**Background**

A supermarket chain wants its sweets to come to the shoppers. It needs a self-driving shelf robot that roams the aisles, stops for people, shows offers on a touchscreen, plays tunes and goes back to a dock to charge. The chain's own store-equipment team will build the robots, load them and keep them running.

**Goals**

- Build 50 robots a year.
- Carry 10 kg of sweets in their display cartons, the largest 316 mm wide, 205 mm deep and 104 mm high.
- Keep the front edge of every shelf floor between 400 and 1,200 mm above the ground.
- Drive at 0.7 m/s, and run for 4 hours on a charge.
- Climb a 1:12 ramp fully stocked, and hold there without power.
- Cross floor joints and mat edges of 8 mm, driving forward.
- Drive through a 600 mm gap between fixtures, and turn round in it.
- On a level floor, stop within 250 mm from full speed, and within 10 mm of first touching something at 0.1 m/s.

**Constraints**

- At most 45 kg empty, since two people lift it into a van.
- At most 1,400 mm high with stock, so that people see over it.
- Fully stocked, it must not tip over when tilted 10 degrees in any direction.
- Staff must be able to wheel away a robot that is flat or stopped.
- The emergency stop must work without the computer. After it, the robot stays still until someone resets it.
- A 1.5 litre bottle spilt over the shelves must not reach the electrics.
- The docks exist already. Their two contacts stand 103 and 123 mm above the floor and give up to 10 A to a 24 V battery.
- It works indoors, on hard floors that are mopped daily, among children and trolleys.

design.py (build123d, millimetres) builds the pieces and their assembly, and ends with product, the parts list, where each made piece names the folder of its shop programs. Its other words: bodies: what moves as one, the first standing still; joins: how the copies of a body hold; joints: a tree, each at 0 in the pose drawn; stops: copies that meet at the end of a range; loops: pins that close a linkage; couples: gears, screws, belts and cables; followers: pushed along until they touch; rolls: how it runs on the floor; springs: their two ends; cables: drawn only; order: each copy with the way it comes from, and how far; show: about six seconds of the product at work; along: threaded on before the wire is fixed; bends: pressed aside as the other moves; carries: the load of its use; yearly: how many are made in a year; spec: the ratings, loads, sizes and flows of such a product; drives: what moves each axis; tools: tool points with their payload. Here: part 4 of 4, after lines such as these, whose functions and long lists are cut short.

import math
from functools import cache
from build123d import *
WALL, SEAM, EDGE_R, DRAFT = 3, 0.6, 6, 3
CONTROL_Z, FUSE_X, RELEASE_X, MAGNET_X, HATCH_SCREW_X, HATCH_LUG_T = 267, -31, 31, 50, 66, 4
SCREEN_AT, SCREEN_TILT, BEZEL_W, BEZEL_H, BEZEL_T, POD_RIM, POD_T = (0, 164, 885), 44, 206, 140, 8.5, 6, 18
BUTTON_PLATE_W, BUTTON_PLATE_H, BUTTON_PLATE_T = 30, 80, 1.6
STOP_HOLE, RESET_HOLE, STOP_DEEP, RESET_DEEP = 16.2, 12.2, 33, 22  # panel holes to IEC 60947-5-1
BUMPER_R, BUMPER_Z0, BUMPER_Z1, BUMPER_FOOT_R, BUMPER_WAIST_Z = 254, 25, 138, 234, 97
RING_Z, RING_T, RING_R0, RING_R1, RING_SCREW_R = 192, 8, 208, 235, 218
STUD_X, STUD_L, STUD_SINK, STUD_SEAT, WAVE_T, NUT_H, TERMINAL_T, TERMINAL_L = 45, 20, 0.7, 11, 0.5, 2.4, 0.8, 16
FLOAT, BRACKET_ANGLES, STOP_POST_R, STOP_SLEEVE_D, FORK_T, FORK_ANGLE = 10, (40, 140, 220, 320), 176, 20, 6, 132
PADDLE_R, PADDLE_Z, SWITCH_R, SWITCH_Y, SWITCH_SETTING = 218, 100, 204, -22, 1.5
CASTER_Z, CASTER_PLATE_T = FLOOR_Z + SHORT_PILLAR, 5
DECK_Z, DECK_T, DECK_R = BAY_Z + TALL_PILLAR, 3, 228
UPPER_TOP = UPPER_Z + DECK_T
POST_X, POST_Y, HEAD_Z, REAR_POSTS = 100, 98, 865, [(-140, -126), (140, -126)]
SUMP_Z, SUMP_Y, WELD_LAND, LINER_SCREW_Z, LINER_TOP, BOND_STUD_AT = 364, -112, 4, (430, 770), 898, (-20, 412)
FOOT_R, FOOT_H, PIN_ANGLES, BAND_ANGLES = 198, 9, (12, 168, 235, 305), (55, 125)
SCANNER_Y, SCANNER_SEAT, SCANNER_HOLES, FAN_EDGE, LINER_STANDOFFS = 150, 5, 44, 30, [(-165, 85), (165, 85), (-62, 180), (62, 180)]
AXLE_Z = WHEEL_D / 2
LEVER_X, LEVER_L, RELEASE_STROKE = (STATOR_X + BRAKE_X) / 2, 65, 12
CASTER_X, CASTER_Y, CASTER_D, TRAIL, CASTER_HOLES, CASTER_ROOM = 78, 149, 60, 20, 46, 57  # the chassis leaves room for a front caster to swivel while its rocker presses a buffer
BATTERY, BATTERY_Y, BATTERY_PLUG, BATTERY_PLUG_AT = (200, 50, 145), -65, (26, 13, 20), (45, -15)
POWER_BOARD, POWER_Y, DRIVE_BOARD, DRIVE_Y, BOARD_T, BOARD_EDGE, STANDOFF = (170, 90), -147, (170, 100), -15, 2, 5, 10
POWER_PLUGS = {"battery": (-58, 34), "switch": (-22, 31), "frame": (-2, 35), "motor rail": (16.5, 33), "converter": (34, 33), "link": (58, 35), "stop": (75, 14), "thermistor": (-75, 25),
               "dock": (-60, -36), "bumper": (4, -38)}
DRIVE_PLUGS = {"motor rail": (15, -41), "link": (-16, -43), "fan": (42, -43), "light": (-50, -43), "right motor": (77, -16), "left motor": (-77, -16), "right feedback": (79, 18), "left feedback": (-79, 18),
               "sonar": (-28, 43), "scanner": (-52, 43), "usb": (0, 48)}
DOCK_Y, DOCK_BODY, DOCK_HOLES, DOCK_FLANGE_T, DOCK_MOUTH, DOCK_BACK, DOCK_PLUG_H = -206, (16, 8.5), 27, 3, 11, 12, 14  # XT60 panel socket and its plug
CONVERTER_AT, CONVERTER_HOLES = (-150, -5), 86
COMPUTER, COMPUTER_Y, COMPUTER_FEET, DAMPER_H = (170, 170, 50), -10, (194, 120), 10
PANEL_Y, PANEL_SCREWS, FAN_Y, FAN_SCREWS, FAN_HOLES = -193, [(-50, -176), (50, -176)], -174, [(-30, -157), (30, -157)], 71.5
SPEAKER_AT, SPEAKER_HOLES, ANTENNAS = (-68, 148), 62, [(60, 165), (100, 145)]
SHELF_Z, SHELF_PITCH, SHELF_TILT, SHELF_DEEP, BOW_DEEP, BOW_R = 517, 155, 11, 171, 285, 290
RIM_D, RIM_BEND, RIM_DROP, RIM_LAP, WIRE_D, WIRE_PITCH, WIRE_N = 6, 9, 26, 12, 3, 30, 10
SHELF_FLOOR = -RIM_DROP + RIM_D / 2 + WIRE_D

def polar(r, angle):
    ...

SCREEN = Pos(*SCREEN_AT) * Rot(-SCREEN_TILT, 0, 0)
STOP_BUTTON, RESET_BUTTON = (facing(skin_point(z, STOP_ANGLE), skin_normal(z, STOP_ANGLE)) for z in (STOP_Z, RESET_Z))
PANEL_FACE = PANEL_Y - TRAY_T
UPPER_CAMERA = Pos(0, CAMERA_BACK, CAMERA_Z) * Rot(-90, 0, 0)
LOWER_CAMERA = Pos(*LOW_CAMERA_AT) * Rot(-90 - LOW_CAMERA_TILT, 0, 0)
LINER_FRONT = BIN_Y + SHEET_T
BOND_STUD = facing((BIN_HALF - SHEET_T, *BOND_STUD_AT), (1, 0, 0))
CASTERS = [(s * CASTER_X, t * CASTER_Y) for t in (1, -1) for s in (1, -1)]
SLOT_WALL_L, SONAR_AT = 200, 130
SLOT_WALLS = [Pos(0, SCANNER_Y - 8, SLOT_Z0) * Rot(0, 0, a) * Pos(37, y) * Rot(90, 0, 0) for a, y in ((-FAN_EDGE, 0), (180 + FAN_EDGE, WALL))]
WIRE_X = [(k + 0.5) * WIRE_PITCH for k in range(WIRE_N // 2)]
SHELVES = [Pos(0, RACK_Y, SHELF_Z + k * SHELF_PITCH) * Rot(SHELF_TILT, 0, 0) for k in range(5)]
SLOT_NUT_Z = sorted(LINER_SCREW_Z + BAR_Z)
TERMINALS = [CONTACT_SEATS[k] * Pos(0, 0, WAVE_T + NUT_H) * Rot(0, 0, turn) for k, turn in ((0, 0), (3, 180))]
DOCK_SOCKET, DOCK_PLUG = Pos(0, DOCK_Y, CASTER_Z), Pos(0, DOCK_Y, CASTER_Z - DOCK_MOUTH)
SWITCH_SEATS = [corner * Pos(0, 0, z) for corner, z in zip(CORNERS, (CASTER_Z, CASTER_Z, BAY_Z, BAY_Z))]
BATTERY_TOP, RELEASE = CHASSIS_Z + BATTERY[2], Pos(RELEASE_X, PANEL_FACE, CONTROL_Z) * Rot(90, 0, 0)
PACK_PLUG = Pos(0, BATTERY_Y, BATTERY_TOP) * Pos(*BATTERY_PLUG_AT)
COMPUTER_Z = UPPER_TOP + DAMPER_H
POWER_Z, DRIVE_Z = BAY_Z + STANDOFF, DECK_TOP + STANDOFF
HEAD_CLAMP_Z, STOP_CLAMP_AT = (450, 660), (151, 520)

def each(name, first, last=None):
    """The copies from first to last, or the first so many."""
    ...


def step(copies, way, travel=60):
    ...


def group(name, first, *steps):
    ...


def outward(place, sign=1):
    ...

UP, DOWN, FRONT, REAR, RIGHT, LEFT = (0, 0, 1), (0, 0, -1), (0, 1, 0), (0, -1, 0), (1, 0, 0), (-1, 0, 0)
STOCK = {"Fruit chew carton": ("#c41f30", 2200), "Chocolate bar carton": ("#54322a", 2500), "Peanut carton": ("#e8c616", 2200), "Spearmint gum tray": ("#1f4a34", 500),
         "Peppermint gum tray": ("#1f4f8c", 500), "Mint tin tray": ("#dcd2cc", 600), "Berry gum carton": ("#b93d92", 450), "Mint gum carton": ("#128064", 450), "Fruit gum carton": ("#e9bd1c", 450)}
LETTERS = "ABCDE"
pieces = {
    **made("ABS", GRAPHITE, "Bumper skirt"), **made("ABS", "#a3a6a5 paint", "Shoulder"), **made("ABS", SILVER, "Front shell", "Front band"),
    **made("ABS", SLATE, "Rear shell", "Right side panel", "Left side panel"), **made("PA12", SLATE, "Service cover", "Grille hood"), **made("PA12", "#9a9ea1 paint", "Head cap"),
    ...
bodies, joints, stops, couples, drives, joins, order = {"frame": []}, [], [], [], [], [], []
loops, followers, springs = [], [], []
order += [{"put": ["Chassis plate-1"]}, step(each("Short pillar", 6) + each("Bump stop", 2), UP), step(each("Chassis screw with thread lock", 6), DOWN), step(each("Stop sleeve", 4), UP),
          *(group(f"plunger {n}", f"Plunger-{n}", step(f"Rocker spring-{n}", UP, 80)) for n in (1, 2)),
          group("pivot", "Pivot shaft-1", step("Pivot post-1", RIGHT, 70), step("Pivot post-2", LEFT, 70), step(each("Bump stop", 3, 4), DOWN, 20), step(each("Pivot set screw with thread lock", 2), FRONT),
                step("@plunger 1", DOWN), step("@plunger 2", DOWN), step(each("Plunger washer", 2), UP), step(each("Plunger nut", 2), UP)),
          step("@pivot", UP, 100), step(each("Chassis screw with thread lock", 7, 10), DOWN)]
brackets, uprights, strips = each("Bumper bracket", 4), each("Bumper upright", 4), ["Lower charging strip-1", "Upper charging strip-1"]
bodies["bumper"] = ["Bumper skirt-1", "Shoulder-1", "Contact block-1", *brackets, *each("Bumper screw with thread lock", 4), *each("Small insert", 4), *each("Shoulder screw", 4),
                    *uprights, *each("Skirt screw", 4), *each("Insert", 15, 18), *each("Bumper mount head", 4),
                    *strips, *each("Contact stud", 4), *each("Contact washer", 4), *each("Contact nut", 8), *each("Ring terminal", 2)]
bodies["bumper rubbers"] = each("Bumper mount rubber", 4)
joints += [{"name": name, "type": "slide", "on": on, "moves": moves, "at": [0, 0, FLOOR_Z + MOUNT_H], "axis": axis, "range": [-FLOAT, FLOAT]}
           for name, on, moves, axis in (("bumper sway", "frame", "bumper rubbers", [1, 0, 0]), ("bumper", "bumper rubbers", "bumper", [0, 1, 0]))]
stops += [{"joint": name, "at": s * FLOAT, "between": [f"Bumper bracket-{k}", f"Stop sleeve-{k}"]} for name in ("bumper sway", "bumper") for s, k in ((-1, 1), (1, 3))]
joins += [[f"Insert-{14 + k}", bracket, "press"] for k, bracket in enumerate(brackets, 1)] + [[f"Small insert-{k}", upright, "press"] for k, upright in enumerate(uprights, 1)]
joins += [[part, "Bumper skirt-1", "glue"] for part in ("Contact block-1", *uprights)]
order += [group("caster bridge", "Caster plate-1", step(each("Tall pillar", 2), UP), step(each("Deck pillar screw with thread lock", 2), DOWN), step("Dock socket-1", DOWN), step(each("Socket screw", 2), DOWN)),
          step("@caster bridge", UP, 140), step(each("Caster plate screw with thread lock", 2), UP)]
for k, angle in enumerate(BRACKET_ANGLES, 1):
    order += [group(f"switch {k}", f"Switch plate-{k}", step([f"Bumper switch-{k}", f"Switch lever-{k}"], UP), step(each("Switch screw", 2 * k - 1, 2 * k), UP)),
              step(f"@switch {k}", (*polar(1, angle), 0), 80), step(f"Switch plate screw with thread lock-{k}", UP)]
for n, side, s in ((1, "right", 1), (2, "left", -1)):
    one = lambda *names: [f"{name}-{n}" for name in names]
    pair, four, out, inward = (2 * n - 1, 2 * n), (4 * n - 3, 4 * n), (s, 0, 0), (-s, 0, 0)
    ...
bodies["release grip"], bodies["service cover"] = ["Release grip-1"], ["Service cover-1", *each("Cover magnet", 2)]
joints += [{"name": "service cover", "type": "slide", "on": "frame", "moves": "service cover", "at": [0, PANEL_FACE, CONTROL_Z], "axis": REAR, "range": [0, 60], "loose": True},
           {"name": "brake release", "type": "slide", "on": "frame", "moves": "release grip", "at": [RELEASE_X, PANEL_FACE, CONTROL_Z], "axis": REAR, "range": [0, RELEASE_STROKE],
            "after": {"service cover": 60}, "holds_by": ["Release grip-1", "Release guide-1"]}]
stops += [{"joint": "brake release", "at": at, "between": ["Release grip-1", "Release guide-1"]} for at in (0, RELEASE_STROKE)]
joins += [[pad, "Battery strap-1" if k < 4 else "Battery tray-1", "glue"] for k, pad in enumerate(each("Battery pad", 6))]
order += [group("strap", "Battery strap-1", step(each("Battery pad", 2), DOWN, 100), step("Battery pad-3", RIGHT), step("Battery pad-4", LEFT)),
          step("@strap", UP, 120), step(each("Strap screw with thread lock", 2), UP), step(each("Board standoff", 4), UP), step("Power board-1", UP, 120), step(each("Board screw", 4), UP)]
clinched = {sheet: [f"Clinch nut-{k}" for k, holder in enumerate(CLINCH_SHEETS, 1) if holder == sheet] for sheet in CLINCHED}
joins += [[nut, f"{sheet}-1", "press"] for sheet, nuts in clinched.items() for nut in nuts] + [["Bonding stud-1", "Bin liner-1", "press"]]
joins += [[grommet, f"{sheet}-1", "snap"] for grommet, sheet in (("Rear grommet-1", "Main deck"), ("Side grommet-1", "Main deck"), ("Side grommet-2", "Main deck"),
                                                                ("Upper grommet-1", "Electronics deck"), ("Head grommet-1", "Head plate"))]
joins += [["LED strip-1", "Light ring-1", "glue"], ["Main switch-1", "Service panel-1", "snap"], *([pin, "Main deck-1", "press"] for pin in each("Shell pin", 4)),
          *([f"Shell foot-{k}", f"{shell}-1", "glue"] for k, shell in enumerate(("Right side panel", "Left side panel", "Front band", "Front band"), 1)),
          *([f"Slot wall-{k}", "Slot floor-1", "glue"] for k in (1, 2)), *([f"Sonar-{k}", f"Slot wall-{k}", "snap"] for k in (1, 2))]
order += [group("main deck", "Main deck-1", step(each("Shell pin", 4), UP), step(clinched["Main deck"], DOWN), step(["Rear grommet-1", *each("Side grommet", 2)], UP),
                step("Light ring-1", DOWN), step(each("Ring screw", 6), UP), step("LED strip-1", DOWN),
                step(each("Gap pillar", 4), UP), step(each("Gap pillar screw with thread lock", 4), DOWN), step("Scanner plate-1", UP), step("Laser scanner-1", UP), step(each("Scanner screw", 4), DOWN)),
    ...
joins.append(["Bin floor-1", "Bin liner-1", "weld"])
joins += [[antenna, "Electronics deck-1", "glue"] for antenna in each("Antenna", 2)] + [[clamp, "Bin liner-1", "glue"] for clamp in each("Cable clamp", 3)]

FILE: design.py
order += [group("upper frame", "Electronics deck-1", step(clinched["Electronics deck"], DOWN), step("Upper grommet-1", UP),
                step(each("Front post", 2) + each("Rear post", 2), UP), step(each("Post screw with thread lock", 4), DOWN)),
          step("@upper frame", UP), step(each("Upper deck screw with thread lock", 4), UP), step(each("Computer damper", 4), UP), step("Computer-1", UP, 120), step(each("Computer screw with thread lock", 4), UP),
          group("fan", "Fan bracket-1", step(clinched["Fan bracket"], FRONT), step("Fan-1", REAR), step("Fan guard-1", REAR), step(each("Fan screw", 4), REAR)), step("@fan", UP, 120),
          step(each("Bracket screw with thread lock", 3, 4), UP), step(["Speaker-1", *each("Antenna", 2)], UP), step(each("Speaker screw", 2), UP),
          *(step(each("Slot nut", 2 * k + 1, 2 * k + 2), UP, HEAD_Z + 20 - z) for k, z in enumerate(SLOT_NUT_Z)),
          group("bin", "Bin liner-1", step("Bin floor-1", DOWN), step("Bonding stud-1", (-1, 0, 0)), step("Bonding nut-1", RIGHT), step(each("Cable clamp", 3), FRONT)),
          step("@bin", UP, 520), step(each("Liner screw with thread lock", 4), REAR), step(each("Bin screw with thread lock", 2), UP)]

# The head and the shells
holders = ["Lower front rib"] * 2 + ["Upper front rib"] * 2 + ["Right side rib"] * 3 + ["Left side rib"] * 3 + ["Head cap"] * 2 + ["Camera mount"] * 2
joins += [[f"Insert-{k}", f"{holder}-1", "press"] for k, holder in enumerate(holders, 1)] + [[i, "Bezel-1", "press"] for i in each("Small insert", 5, 8)]  # all knurled inserts are set with heat
joins += [[f"{a}-1", f"{b}-1", "glue"] for a, b in (("Right side rib", "Right side panel"), ("Left side rib", "Left side panel"), ("Lower front rib", "Front shell"),
                                                    ("Upper front rib", "Front shell"), ("Visor", "Front shell"), ("Button plate", "Front shell"))]
joins += [[part, "Rear shell-1", "glue"] for part in ("Grille hood-1", "Rear rib-1", "Hatch frame-1", *each("Rear foot", 2))]
joins += [[tape, other, "glue"] for tape in each("Window tape", 2) for other in ("Visor-1", "Visor window-1")]
joins += [[magnet, "Service cover-1", "glue"] for magnet in each("Cover magnet", 2)]  # they hold it to the steel service panel
LIFT = [0, 0, FOOT_H + 1]
order += [group("cameras", "Camera mount-1", step(each("Insert", 13, 14), UP), step("Depth camera-2", outward(LOWER_CAMERA)), step(each("Camera screw", 3, 4), outward(LOWER_CAMERA, -1), 10),
                step("Depth camera-1", FRONT), step(each("Camera screw", 2), REAR), step("Head plate-1", UP), step("Head grommet-1", UP), step(each("Mounting screw", 2), UP)),
          step("@cameras", FRONT, 100), step(each("Post screw with thread lock", 5, 6), UP),
          group("right panel", "Right side panel-1", step(["Right side rib-1", "Shell foot-1"], (-1, 0, 0)), step(each("Insert", 5, 7), (-1, 0, 0))),
          group("left panel", "Left side panel-1", step(["Left side rib-1", "Shell foot-2"], (1, 0, 0)), step(each("Insert", 8, 10), (1, 0, 0))),
          {"put": ["@right panel"], "path": [LIFT, [120, 0, 0]]}, {"put": ["@left panel"], "path": [LIFT, [-120, 0, 0]]},
          step(each("Shell screw", 5, 7), (-1, 0, 0)), step(each("Shell screw", 8, 10), (1, 0, 0)),
          group("front shell", "Front shell-1", step(["Lower front rib-1", "Upper front rib-1", "Visor-1"], REAR, 130), step(each("Insert", 4), REAR), step(each("Window tape", 2), REAR, 110), step("Visor window-1", REAR, 110),
                step("Button plate-1", outward(STOP_BUTTON)), step("Stop button-1", outward(STOP_BUTTON)), step("Panel nut-2", outward(STOP_BUTTON, -1)),
                step("Reset button-1", outward(RESET_BUTTON)), step("Small panel nut-2", outward(RESET_BUTTON, -1))),
          step("@front shell", FRONT, 160), step(each("Shell screw", 4), REAR),
          group("bezel", "Bezel-1", step(each("Small insert", 5, 8), outward(SCREEN, -1)), step("Screen gasket-1", outward(SCREEN, -1)), step("Touchscreen-1", outward(SCREEN, -1))),
          group("head", "Head cap-1", step(each("Insert", 11, 12), REAR), step("@bezel", outward(SCREEN)), step(each("Bezel screw", 4), outward(SCREEN, -1), 20)),
          step("@head", UP, 100), step(each("Shell screw", 11, 12), REAR)]

# The rack is welded and coated as one, and bolted to the posts; the floor wires are resistance-welded, and the price strips get their red with the rest masked
SHELF_UP, SHELF_OUT = outward(SHELVES[0]), tuple(-Plane(SHELVES[0]).y_dir)
rack = [step(each("Rack cross bar", 3), (-1, 0, 0)), step("Rack post-2", (-1, 0, 0)), step("Rack top bar-1", UP)]
joins += [[bar, post, "weld"] for bar in ["Rack top bar-1", *each("Rack cross bar", 3)] for post in each("Rack post", 2)] + [["Sign-1", "Rack cross bar-3", "glue"], ["Sign-1", "Rack top bar-1", "glue"]]
for k in range(5):
    kind, n = ("Bowed", k + 1) if k < 3 else ("Straight", k - 2)
    low, high = each(f"{kind} rim wire", 2 * n - 1, 2 * n)
    wires = [w for letter in LETTERS for w in each(f"Floor wire {letter}", 2 * n - 1, 2 * n)] if k < 3 else each("Floor wire", WIRE_N * (n - 1) + 1, WIRE_N * n)
    back, strip = f"Back bar-{k + 1}", f"{kind} price strip-{n}"
    joins += [[back, low, "weld"], *([w, other, "weld"] for w in wires for other in (back, strip)), *([rim, other, "weld"] for rim in (low, high) for other in (strip, *each("Rack post", 2)))]
    order.append(group(f"shelf {k + 1}", low, step(back, SHELF_UP), step(wires, SHELF_UP), step(strip, SHELF_OUT), step(high, SHELF_UP)))
    rack.append(step(f"@shelf {k + 1}", SHELF_OUT))
joins += [[f"Bowed price tag-{k}", f"Bowed price strip-{k}", "glue"] for k in (1, 2, 3)] + [[f"Price tag-{k + 1}", f"Straight price strip-{k // 3 + 1}", "glue"] for k in range(6)]
UNDER_STOCK = [[f"Floor wire {letter}-{2 * n - j}" for letter in "AD" for j in (0, 1)] for n in (1, 2, 3)] + [[f"Floor wire-{first + k}" for k in ks] for first in (0, WIRE_N) for ks in ((5, 7, 9), (1, 2, 3, 4), (6, 8, 10))]
joins += [[f"{name}-1", wire, "rests"] for name, wires in zip(STOCK, UNDER_STOCK) for wire in wires] + [[f"{name}-1", "Rack top bar-1", "rests"] for name in list(STOCK)[-3:]]  # a carton also lies on the wires between those named
order += [group("rack", "Rack post-1", *rack, step("Sign-1", FRONT)), step("@rack", REAR, 340), step(each("Rack screw with thread lock", 6), REAR),
          {"put": [f"{name}-1" for name in STOCK], "path": [[round(26 * v, 2) for v in SHELF_UP], [round(320 * v, 2) for v in SHELF_OUT]]}]

# What wears or needs service goes on last, and comes off the finished robot the same way
#   The rear shell slides out level after the two screws behind the service cover: then the drive board's plugs, the fan and the computer lie open.
#   From below, with the robot laid on its front: the battery comes down in its tray, and is unplugged; the bumper's plug is pulled through the same opening,
#     and skirt and shoulder drop as one after four screws. That bares the wheels, the casters and the power board; each bracket then slides out with its rubber mount after one screw.
for k, (x, y) in enumerate(CASTERS, 1):
    front = k < 3
    bodies[f"fork {k}"], bodies[f"caster wheel {k}"] = [f"Caster fork-{k}"], [f"Caster wheel-{k}"]
    joints += [{"name": f"swivel {k}", "type": "hinge", "on": ("right carrier", "left carrier")[k - 1] if front else "frame", "moves": f"fork {k}", "at": [x, y, CASTER_Z - 10], "axis": [0, 0, 1]},
               {"name": f"caster wheel {k}", "type": "hinge", "on": f"fork {k}", "moves": f"caster wheel {k}", "at": [x, y - TRAIL, CASTER_D / 2], "axis": [-1, 0, 0]}]
    order += [*([step(each("Caster spacer", 4 * k - 3, 4 * k), DOWN, 110)] if front else []), step([f"Caster top-{k}", f"Caster fork-{k}", f"Caster wheel-{k}"], DOWN, 90)]
order.append(step(each("Front caster screw with thread lock", 8) + each("Caster screw with thread lock", 8), DOWN, 40))
for n, side, s in ((1, "right", 1), (2, "left", -1)):
    order += [step(f"Wheel spacer-{n}", (s, 0, 0)), step(f"Wheel key-{n}", (0, s, 0)),
              group(f"{side} wheel", f"Wheel hub-{n}", {"put": [f"Tyre-{n}"], "in_place": "poured"}),  # it is injected round the primed hub
              step(f"@{side} wheel", (s, 0, 0), 80), step(f"Wheel washer-{n}", (s, 0, 0)), step(f"Wheel screw with thread lock-{n}", (s, 0, 0))]
for k, angle in enumerate(BRACKET_ANGLES, 1):
    order += [group(f"bracket {k}", brackets[k - 1], step(f"Insert-{14 + k}", DOWN), step([f"Bumper mount {part}-{k}" for part in ("foot", "rubber", "head")], DOWN), step(f"Bumper screw with thread lock-{k}", UP)),
              step(f"@bracket {k}", (*polar(1, angle), 0)), step(f"Mount screw with thread lock-{k}", DOWN), group(f"upright {k}", uprights[k - 1], step(f"Small insert-{k}", UP))]

# The studs are screwed and soldered into the strips. Each lead is clamped between two nuts that jam on its stud, so that no plastic lies in the joint that carries the current
joins += [[f"Contact stud-{k + 1}", strips[k // 2], "solder"] for k in range(4)]
order += [group(f"strip {k}", strip, step(each("Contact stud", 2 * k - 1, 2 * k), FRONT)) for k, strip in enumerate(strips, 1)]
joins += [["Battery plug-1", "Battery-1", "press"], ["Dock plug-1", "Dock socket-1", "press"]]  # their sprung contacts grip in the sockets
order += [group("bumper", "Bumper skirt-1", *(step(f"@upright {k}", UP, 110) for k in range(1, 5)), step("Contact block-1", FRONT), step("@strip 1", REAR), step("@strip 2", REAR),
                *(step(parts, FRONT) for parts in (each("Contact washer", 4), each("Contact nut", 4), each("Ring terminal", 2), each("Contact nut", 5, 8))),
                step("Shoulder-1", UP), step(each("Shoulder screw", 4), UP)),
          step("@bumper", DOWN, 200), step(each("Skirt screw", 4), DOWN), step("Dock plug-1", DOWN, 80),
          group("battery", "Battery tray-1", step("Battery pad-5", FRONT, 20), step("Battery pad-6", REAR, 20), step("Battery-1", UP), step("Battery plug-1", UP)),
          step("@battery", DOWN, 200), step(each("Tray screw with thread lock", 4), DOWN),
          group("rear shell", "Rear shell-1", step(["Rear rib-1", "Hatch frame-1", *each("Rear foot", 2)], FRONT, 120), step("Grille hood-1", REAR)), step("@rear shell", REAR, 190), step(each("Hatch screw", 2), REAR),
          group("service cover", "Service cover-1", step(each("Cover magnet", 2), FRONT)), step("@service cover", REAR), step(each("Bowed price tag", 3) + each("Price tag", 6), SHELF_OUT)]


def cable(d, colour, leave, arrive, *points, start="frame", ends=()):
    """A cable through the points, which leaves the first and meets the last in the given directions; its first point lies on the body start, its last ones on the bodies in ends."""
    points = [Vector(p) for p in points]
    ways = [Vector(leave), *((b - p).normalized() + (p - a).normalized() for a, p, b in zip(points, points[1:], points[2:])), Vector(arrive)]
    on = [start, *["frame"] * (len(points) - 1 - len(ends)), *ends]
    return {"d": d, "finish": f"{colour} rubber", "through": [[body, [round(v, 1) for v in p], [round(v, 3) for v in way.normalized()]] for body, p, way in zip(on, points, ways)]}


def on_power(plug, dx=0, dy=0, dz=0):
    return (POWER_PLUGS[plug][0] + dx, POWER_Y + POWER_PLUGS[plug][1] + dy, POWER_Z + BOARD_T + dz)


def on_drive(plug, dx=0, dy=0, dz=0):
    return (DRIVE_PLUGS[plug][0] + dx, DRIVE_Y + DRIVE_PLUGS[plug][1] + dy, DRIVE_Z + BOARD_T + dz)


PORTS_BACK, PORTS_FRONT, PORT_Z = COMPUTER_Y - COMPUTER[1] / 2, COMPUTER_Y + COMPUTER[1] / 2, COMPUTER_Z + 28
FUSE_END, SWITCH_END, CLAMPED = PANEL_FACE + 40, PANEL_FACE + 24, 4.25


def from_pack(dy, dz):
    return (PACK_PLUG * Pos(-BATTERY_PLUG[0] / 2, dy, dz)).position


def to_stop_plug(dx):
    """From the front of the liner, through its clamp and both decks."""
    x, y = STOP_CLAMP_AT[0] + dx, LINER_FRONT + CLAMPED
    return [(x, y + 3, 740), *((x, y, STOP_CLAMP_AT[1] + dz) for dz in (14, -14)), (x, y + 5, 366), (x - 5, 60, 332), (130 + dx, -50, 332), (95 + dx, -104, 322), (68 + dx, -124, 290), (64 + dx, -121, 200),
            on_power("stop", dy=dx, dz=30), on_power("stop", dy=dx)]


def through_clamps(x):
    return [(x, LINER_FRONT + CLAMPED, z + dz) for z in HEAD_CLAMP_Z for dz in (-30, -8, 8, 30)]


# Rails
#   Battery rail, 21 to 29.4 V: pack, with its own fuse > keyed plug > shunt on the power board. The dock feeds it through the charging strips, a 15 A fuse, a 20 A diode that keeps the strips dead,
#     and a 16 A relay that is open unless the controller holds it in: a full, hot or cold pack, a blown fuse or a fallen watchdog ends the charge.
#   24 V, 15 A peak: battery rail > 20 A fuse > main switch > power board.
#   24 V motor rail, 10 A peak: 10 A fuse > two 16 A relays in series > drive board. Each coil is fed by a contact of the stop button. A resistor across the second fills the rail's capacitors,
#     and the volts behind each relay show a welded contact.
#   24 V brake rail, 0.4 A: straight from a contact of the stop button > link > drive board; what the motors generate can't reach it.
#   19 V, 4.7 A: 7.5 A fuse > converter > computer, whose USB ports (5 V, 3 A) feed the touchscreen, both cameras and the speaker.
#   24 V logic rail: a diode and a 3 A fuse from 24 V, and the same from the dock, so that the charge is watched with the main switch off or the pack flat
#     > link > drive board, whose regulators give 12 V (scanner, fan, LED strip, gate drive), 5 V (controller, encoders, sonars) and 3.3 V (sensing).
# The run latch on the power board holds the relays, the bridges and the brake switches on. The stop button, a touch of the bumper or the watchdog clears it without the controller's help.
#   Only a pulse from the controller sets it again; after the stop button, that waits for the reset button. Each bumper switch clears it on its own, and one that stays open keeps it clear.
# Loads and inputs
#   Each motor (a 100 W frame, run at 1.8 A rated and 4.7 A peak) and its brake: a three-phase bridge with two phase shunts, and a low-side switch with a fast clamp, on the drive board, by the five-core motor cable.
#   Each encoder and its Hall sensors: controller inputs, by the feedback cable.   Sonars: controller inputs, a cable each.
#   Stop and reset buttons, bumper switches, the pack's volts, current and thermistor, and the dock's volts: inputs of the power board, which the controller reads over the link.
#   The frame and the rack are bonded to the battery's minus by the green lead, on a stud of its own. No two plugs on the power board are alike.
#   LED strip: low-side switch on the drive board.   Scanner: Ethernet to the computer.   Drive board: USB to the computer.   Antennas: coaxial leads to the computer.
cables = [
    *(cable(4, colour, LEFT, DOWN, from_pack(3 * s, 12), (-15, -81 + 3 * s, 184), (-52 - 4 * s, -102 + 2 * s, 178), on_power("battery", -3.6 * s, dz=35), on_power("battery", -3.6 * s))
      for colour, s in (("black", 1), ("red", -1))),
    cable(2.5, "white", LEFT, DOWN, from_pack(0, 17), (-20, -76, 190), (-68, -100, 180), on_power("thermistor", dz=30), on_power("thermistor")),
    cable(4, "red", UP, REAR, on_power("switch", dy=3), (-30, -112, 200), (-34, -120, 248), (FUSE_X - 4, FUSE_END, CONTROL_Z)),
    cable(4, "red", FRONT, REAR, (FUSE_X + 4, FUSE_END, CONTROL_Z), (-6, -134, CONTROL_Z), (7, SWITCH_END, CONTROL_Z)),
    cable(4, "red", FRONT, DOWN, (-7, SWITCH_END, CONTROL_Z - 5), (-9, -136, 240), (-18, -124, 180), on_power("switch", dy=-3)),
    *(cable(3, colour, (-s, 0, 0), UP, (lug * Pos(TERMINAL_L, 0, 2)).position, (s * 12, -232, 82), (s * 8, -228, 54), (s * 5, -217, 41), (DOCK_PLUG * Pos(s * 3.6, 0, -DOCK_PLUG_H)).position, start="bumper")
      for colour, lug, s in (("black", TERMINALS[0], -1), ("red", TERMINALS[1], 1))),
    *(cable(3, colour, UP, DOWN, (DOCK_SOCKET * Pos(s * 3.6, 0, DOCK_BACK)).position, (s * 4 - 10, DOCK_Y + 3, 124), (-38, -194, 140 + 3 * s), on_power("dock", -s * 2.5, dz=24), on_power("dock", -s * 2.5))
      for colour, s in (("black", 1), ("red", -1))),
    cable(6, "red", UP, DOWN, on_power("motor rail"), (16, -114, 220), (15, -84, 256), on_drive("motor rail")),
    cable(6, "grey", UP, DOWN, on_power("link"), (46, -106, 200), (16, -92, 258), on_drive("link", 8, -10, 38), on_drive("link")),
    cable(5, "black", UP, LEFT, on_power("converter"), (20, -122, 150), (-45, -112, 195), (-85, -70, 242), (CONVERTER_AT[0] + 22, CONVERTER_AT[1] - 28, 226)),
    cable(4, "black", RIGHT, FRONT, (CONVERTER_AT[0] + 22, CONVERTER_AT[1] - 16, 229), (-92, -55, 262), (-68, -112, 266), (-62, -128, 298), (-60, PORTS_BACK, PORT_Z)),
    cable(4, "yellow", outward(STOP_BUTTON, -1), DOWN, (STOP_BUTTON * Pos(0, 0, BUTTON_PLATE_T - STOP_DEEP)).position, (131, 99, 800), *to_stop_plug(2.5)),
    cable(3, "white", outward(RESET_BUTTON, -1), DOWN, (RESET_BUTTON * Pos(0, 0, BUTTON_PLATE_T - RESET_DEEP)).position, (128, 104, 840), (124, 97, 800), *to_stop_plug(-2.5)),
    cable(5, "black", FRONT, LEFT, (RELEASE * Pos(0, 0, -14 - RELEASE_STROKE)).position, (RELEASE_X + 2, -152, CONTROL_Z - 2), (48, -122, 228), (64, -96, 192), (80, -48, 184), (78, -8, 160),
          (LEVER_X + 2.5, 0, AXLE_Z + LEVER_L), (-LEVER_X, 0, AXLE_Z + LEVER_L), start="release grip", ends=("right brake lever", "left brake lever")),
    *(cable(6, "black", UP, DOWN, (s * 53, 0, AXLE_Z + 30), (s * 58, -18, 135), (s * 88, -26, 172), (s * 116, -4, 208), (s * 102, -14, 260), on_drive(f"{side} motor"),
            start=f"{side} carrier") for side, s in (("right", 1), ("left", -1))),
    *(cable(5, "grey", UP, DOWN, (s * 10, 0, AXLE_Z + 19), (s * 14, 22, 130), (s * 70, 32, 170), (s * 116, 18, 208), (s * 104, 10, 252), on_drive(f"{side} feedback"),
            start=f"{side} carrier") for side, s in (("right", 1), ("left", -1))),
    *(cable(3, "blue", UP, DOWN, (seat * Pos(SWITCH_R - 6, SWITCH_Y, DECK_T + 10)).position, *([(s * 160, 112, 160), (s * 152, 0, 176), (s * 146, -104, 172)] if front else []),
            (s * 126, -156, 146 + 10 * front), (s * 44, -182, 140 + 8 * front), on_power("bumper", s * (7.5 - 5 * front), dz=22), on_power("bumper", s * (7.5 - 5 * front)))
      for seat, s, front in zip(SWITCH_SEATS, (1, -1, -1, 1), (True, True, False, False))),
    cable(3, "white", RIGHT, DOWN, (*polar(RING_R0 - 2.5, 175), RING_Z + 4), (-150, 12, 188), (-122, -3, 186), (-108, -10, 203), (-94, -44, 240), (-62, -58, 244), on_drive("light")),
    cable(3, "black", REAR, DOWN, (-12, SCANNER_Y - 30, 225), (-44, 56, 244), on_drive("scanner")),
    cable(5, "blue", REAR, FRONT, (12, SCANNER_Y - 30, 230), (14, 40, 268), (8, -90, 266), (6, -128, 295), (5, PORTS_BACK, PORT_Z)),
    cable(4, "black", FRONT, FRONT, on_drive("usb", dz=2), (0, 62, 240), (-6, 25, 270), (-14, -90, 268), (-16, -128, 295), (-18, PORTS_BACK, PORT_Z)),
    cable(3, "black", RIGHT, DOWN, (40, FAN_Y - 14, 310), (58, -168, 308), (54, -128, 296), (48, -105, 262), on_drive("fan", dz=18), on_drive("fan")),
    *(cable(3, "black", outward(wall, s), DOWN, (wall * Pos(SONAR_AT, 13, depth)).position, (s * 108, 14, 272), on_drive("sonar", 4 * s, dz=28), on_drive("sonar", 4 * s))
      for wall, s, depth in ((SLOT_WALLS[0], 1, 14), (SLOT_WALLS[1], -1, WALL - 14))),
    cable(5, "black", FRONT, outward(SCREEN), (0, PORTS_FRONT, PORT_Z), (0, 104, 362), *through_clamps(0), (0, 108, 780), (0, 113, 862), (SCREEN * Pos(0, -22, -BEZEL_T - 7)).position),
    cable(5, "black", FRONT, FRONT, (20, PORTS_FRONT, PORT_Z), (18, 104, 362), *through_clamps(6), (38, 118, 770), (UPPER_CAMERA * Pos(42, 0)).position),
    cable(5, "black", FRONT, outward(LOWER_CAMERA), (-20, PORTS_FRONT, PORT_Z), (-18, 104, 362), *through_clamps(-6), (-30, 116, 762), (-42, 150, 790), (LOWER_CAMERA * Pos(-42, 5)).position),
    cable(2.5, "green", UP, UP, on_power("frame"), (8, -122, 200), (36, -116, 285), (72, -114, 328), (146, -56, 322), (175, BOND_STUD_AT[0], 362), (BOND_STUD * Pos(0, 0, 4)).position - (0, 0, 4)),
    cable(3, "black", REAR, REAR, (SPEAKER_AT[0], SPEAKER_AT[1] - 16, UPPER_TOP + 25), (-60, PORTS_FRONT, PORT_Z - 6)),
    *(cable(2, "black", REAR, REAR, (x, y - 14, UPPER_TOP + 5), (x - 18, 118, 304), (0.4 * x + 22, PORTS_FRONT, PORT_Z - 8)) for x, y in ANTENNAS),
]

product = {
    "name": "Autonomous candy shelf mobile robot",
    "yearly": 50,
    "pieces": pieces, "bodies": bodies, "joins": joins, "joints": joints, "stops": stops, "loops": loops, "followers": followers, "springs": springs,
    "couples": couples, "drives": drives, "cables": cables, "order": order,
    "bends": [[f"Switch lever-{k + 1}", part[k]] for k in range(4) for part in (brackets, uprights)],  # each lever also swings on a pivot inside its switch
    "rolls": {"along": [0, 1, 0], "wheels": [["right wheel", "Tyre-1"], ["left wheel", "Tyre-2"], *([f"caster wheel {k}", f"Caster wheel-{k}"] for k in range(1, 5))]},
    "tools": [{"on": "Floor wire A-5", "at": [round(v, 1) for v in (SHELVES[2] * Pos(-WIRE_X[0], -SHELF_DEEP + 20, SHELF_FLOOR)).position], "payload_kg": 10}],
    "carries": [{"on": wires, "newtons": 25} for wires in UNDER_STOCK[:3]] + [{"on": each("Floor wire", first + 1, first + WIRE_N), "newtons": 16} for first in (0, WIRE_N)],
    "show": [{"light": True, "seconds": 0.5}, {"move": {"roll": 700}, "seconds": 2}, {"move": {"bumper": -FLOAT}, "seconds": 0.3}, {"move": {"bumper": 0}, "seconds": 0.3},
             {"move": {f"swivel {k}": 180 for k in range(1, 5)}, "seconds": 0.8}, {"move": {"roll": 550}, "seconds": 1.5},
             {"move": {f"swivel {k}": 0 for k in range(1, 5)}, "seconds": 0.5}, {"move": {"roll": 1000}, "seconds": 1.2}],
    "spec": {"grams": 40000, "volts": 24, "watts": 110, "run_hours": 4, "size": [2 * BUMPER_R, 2 * BUMPER_R, None]},
}
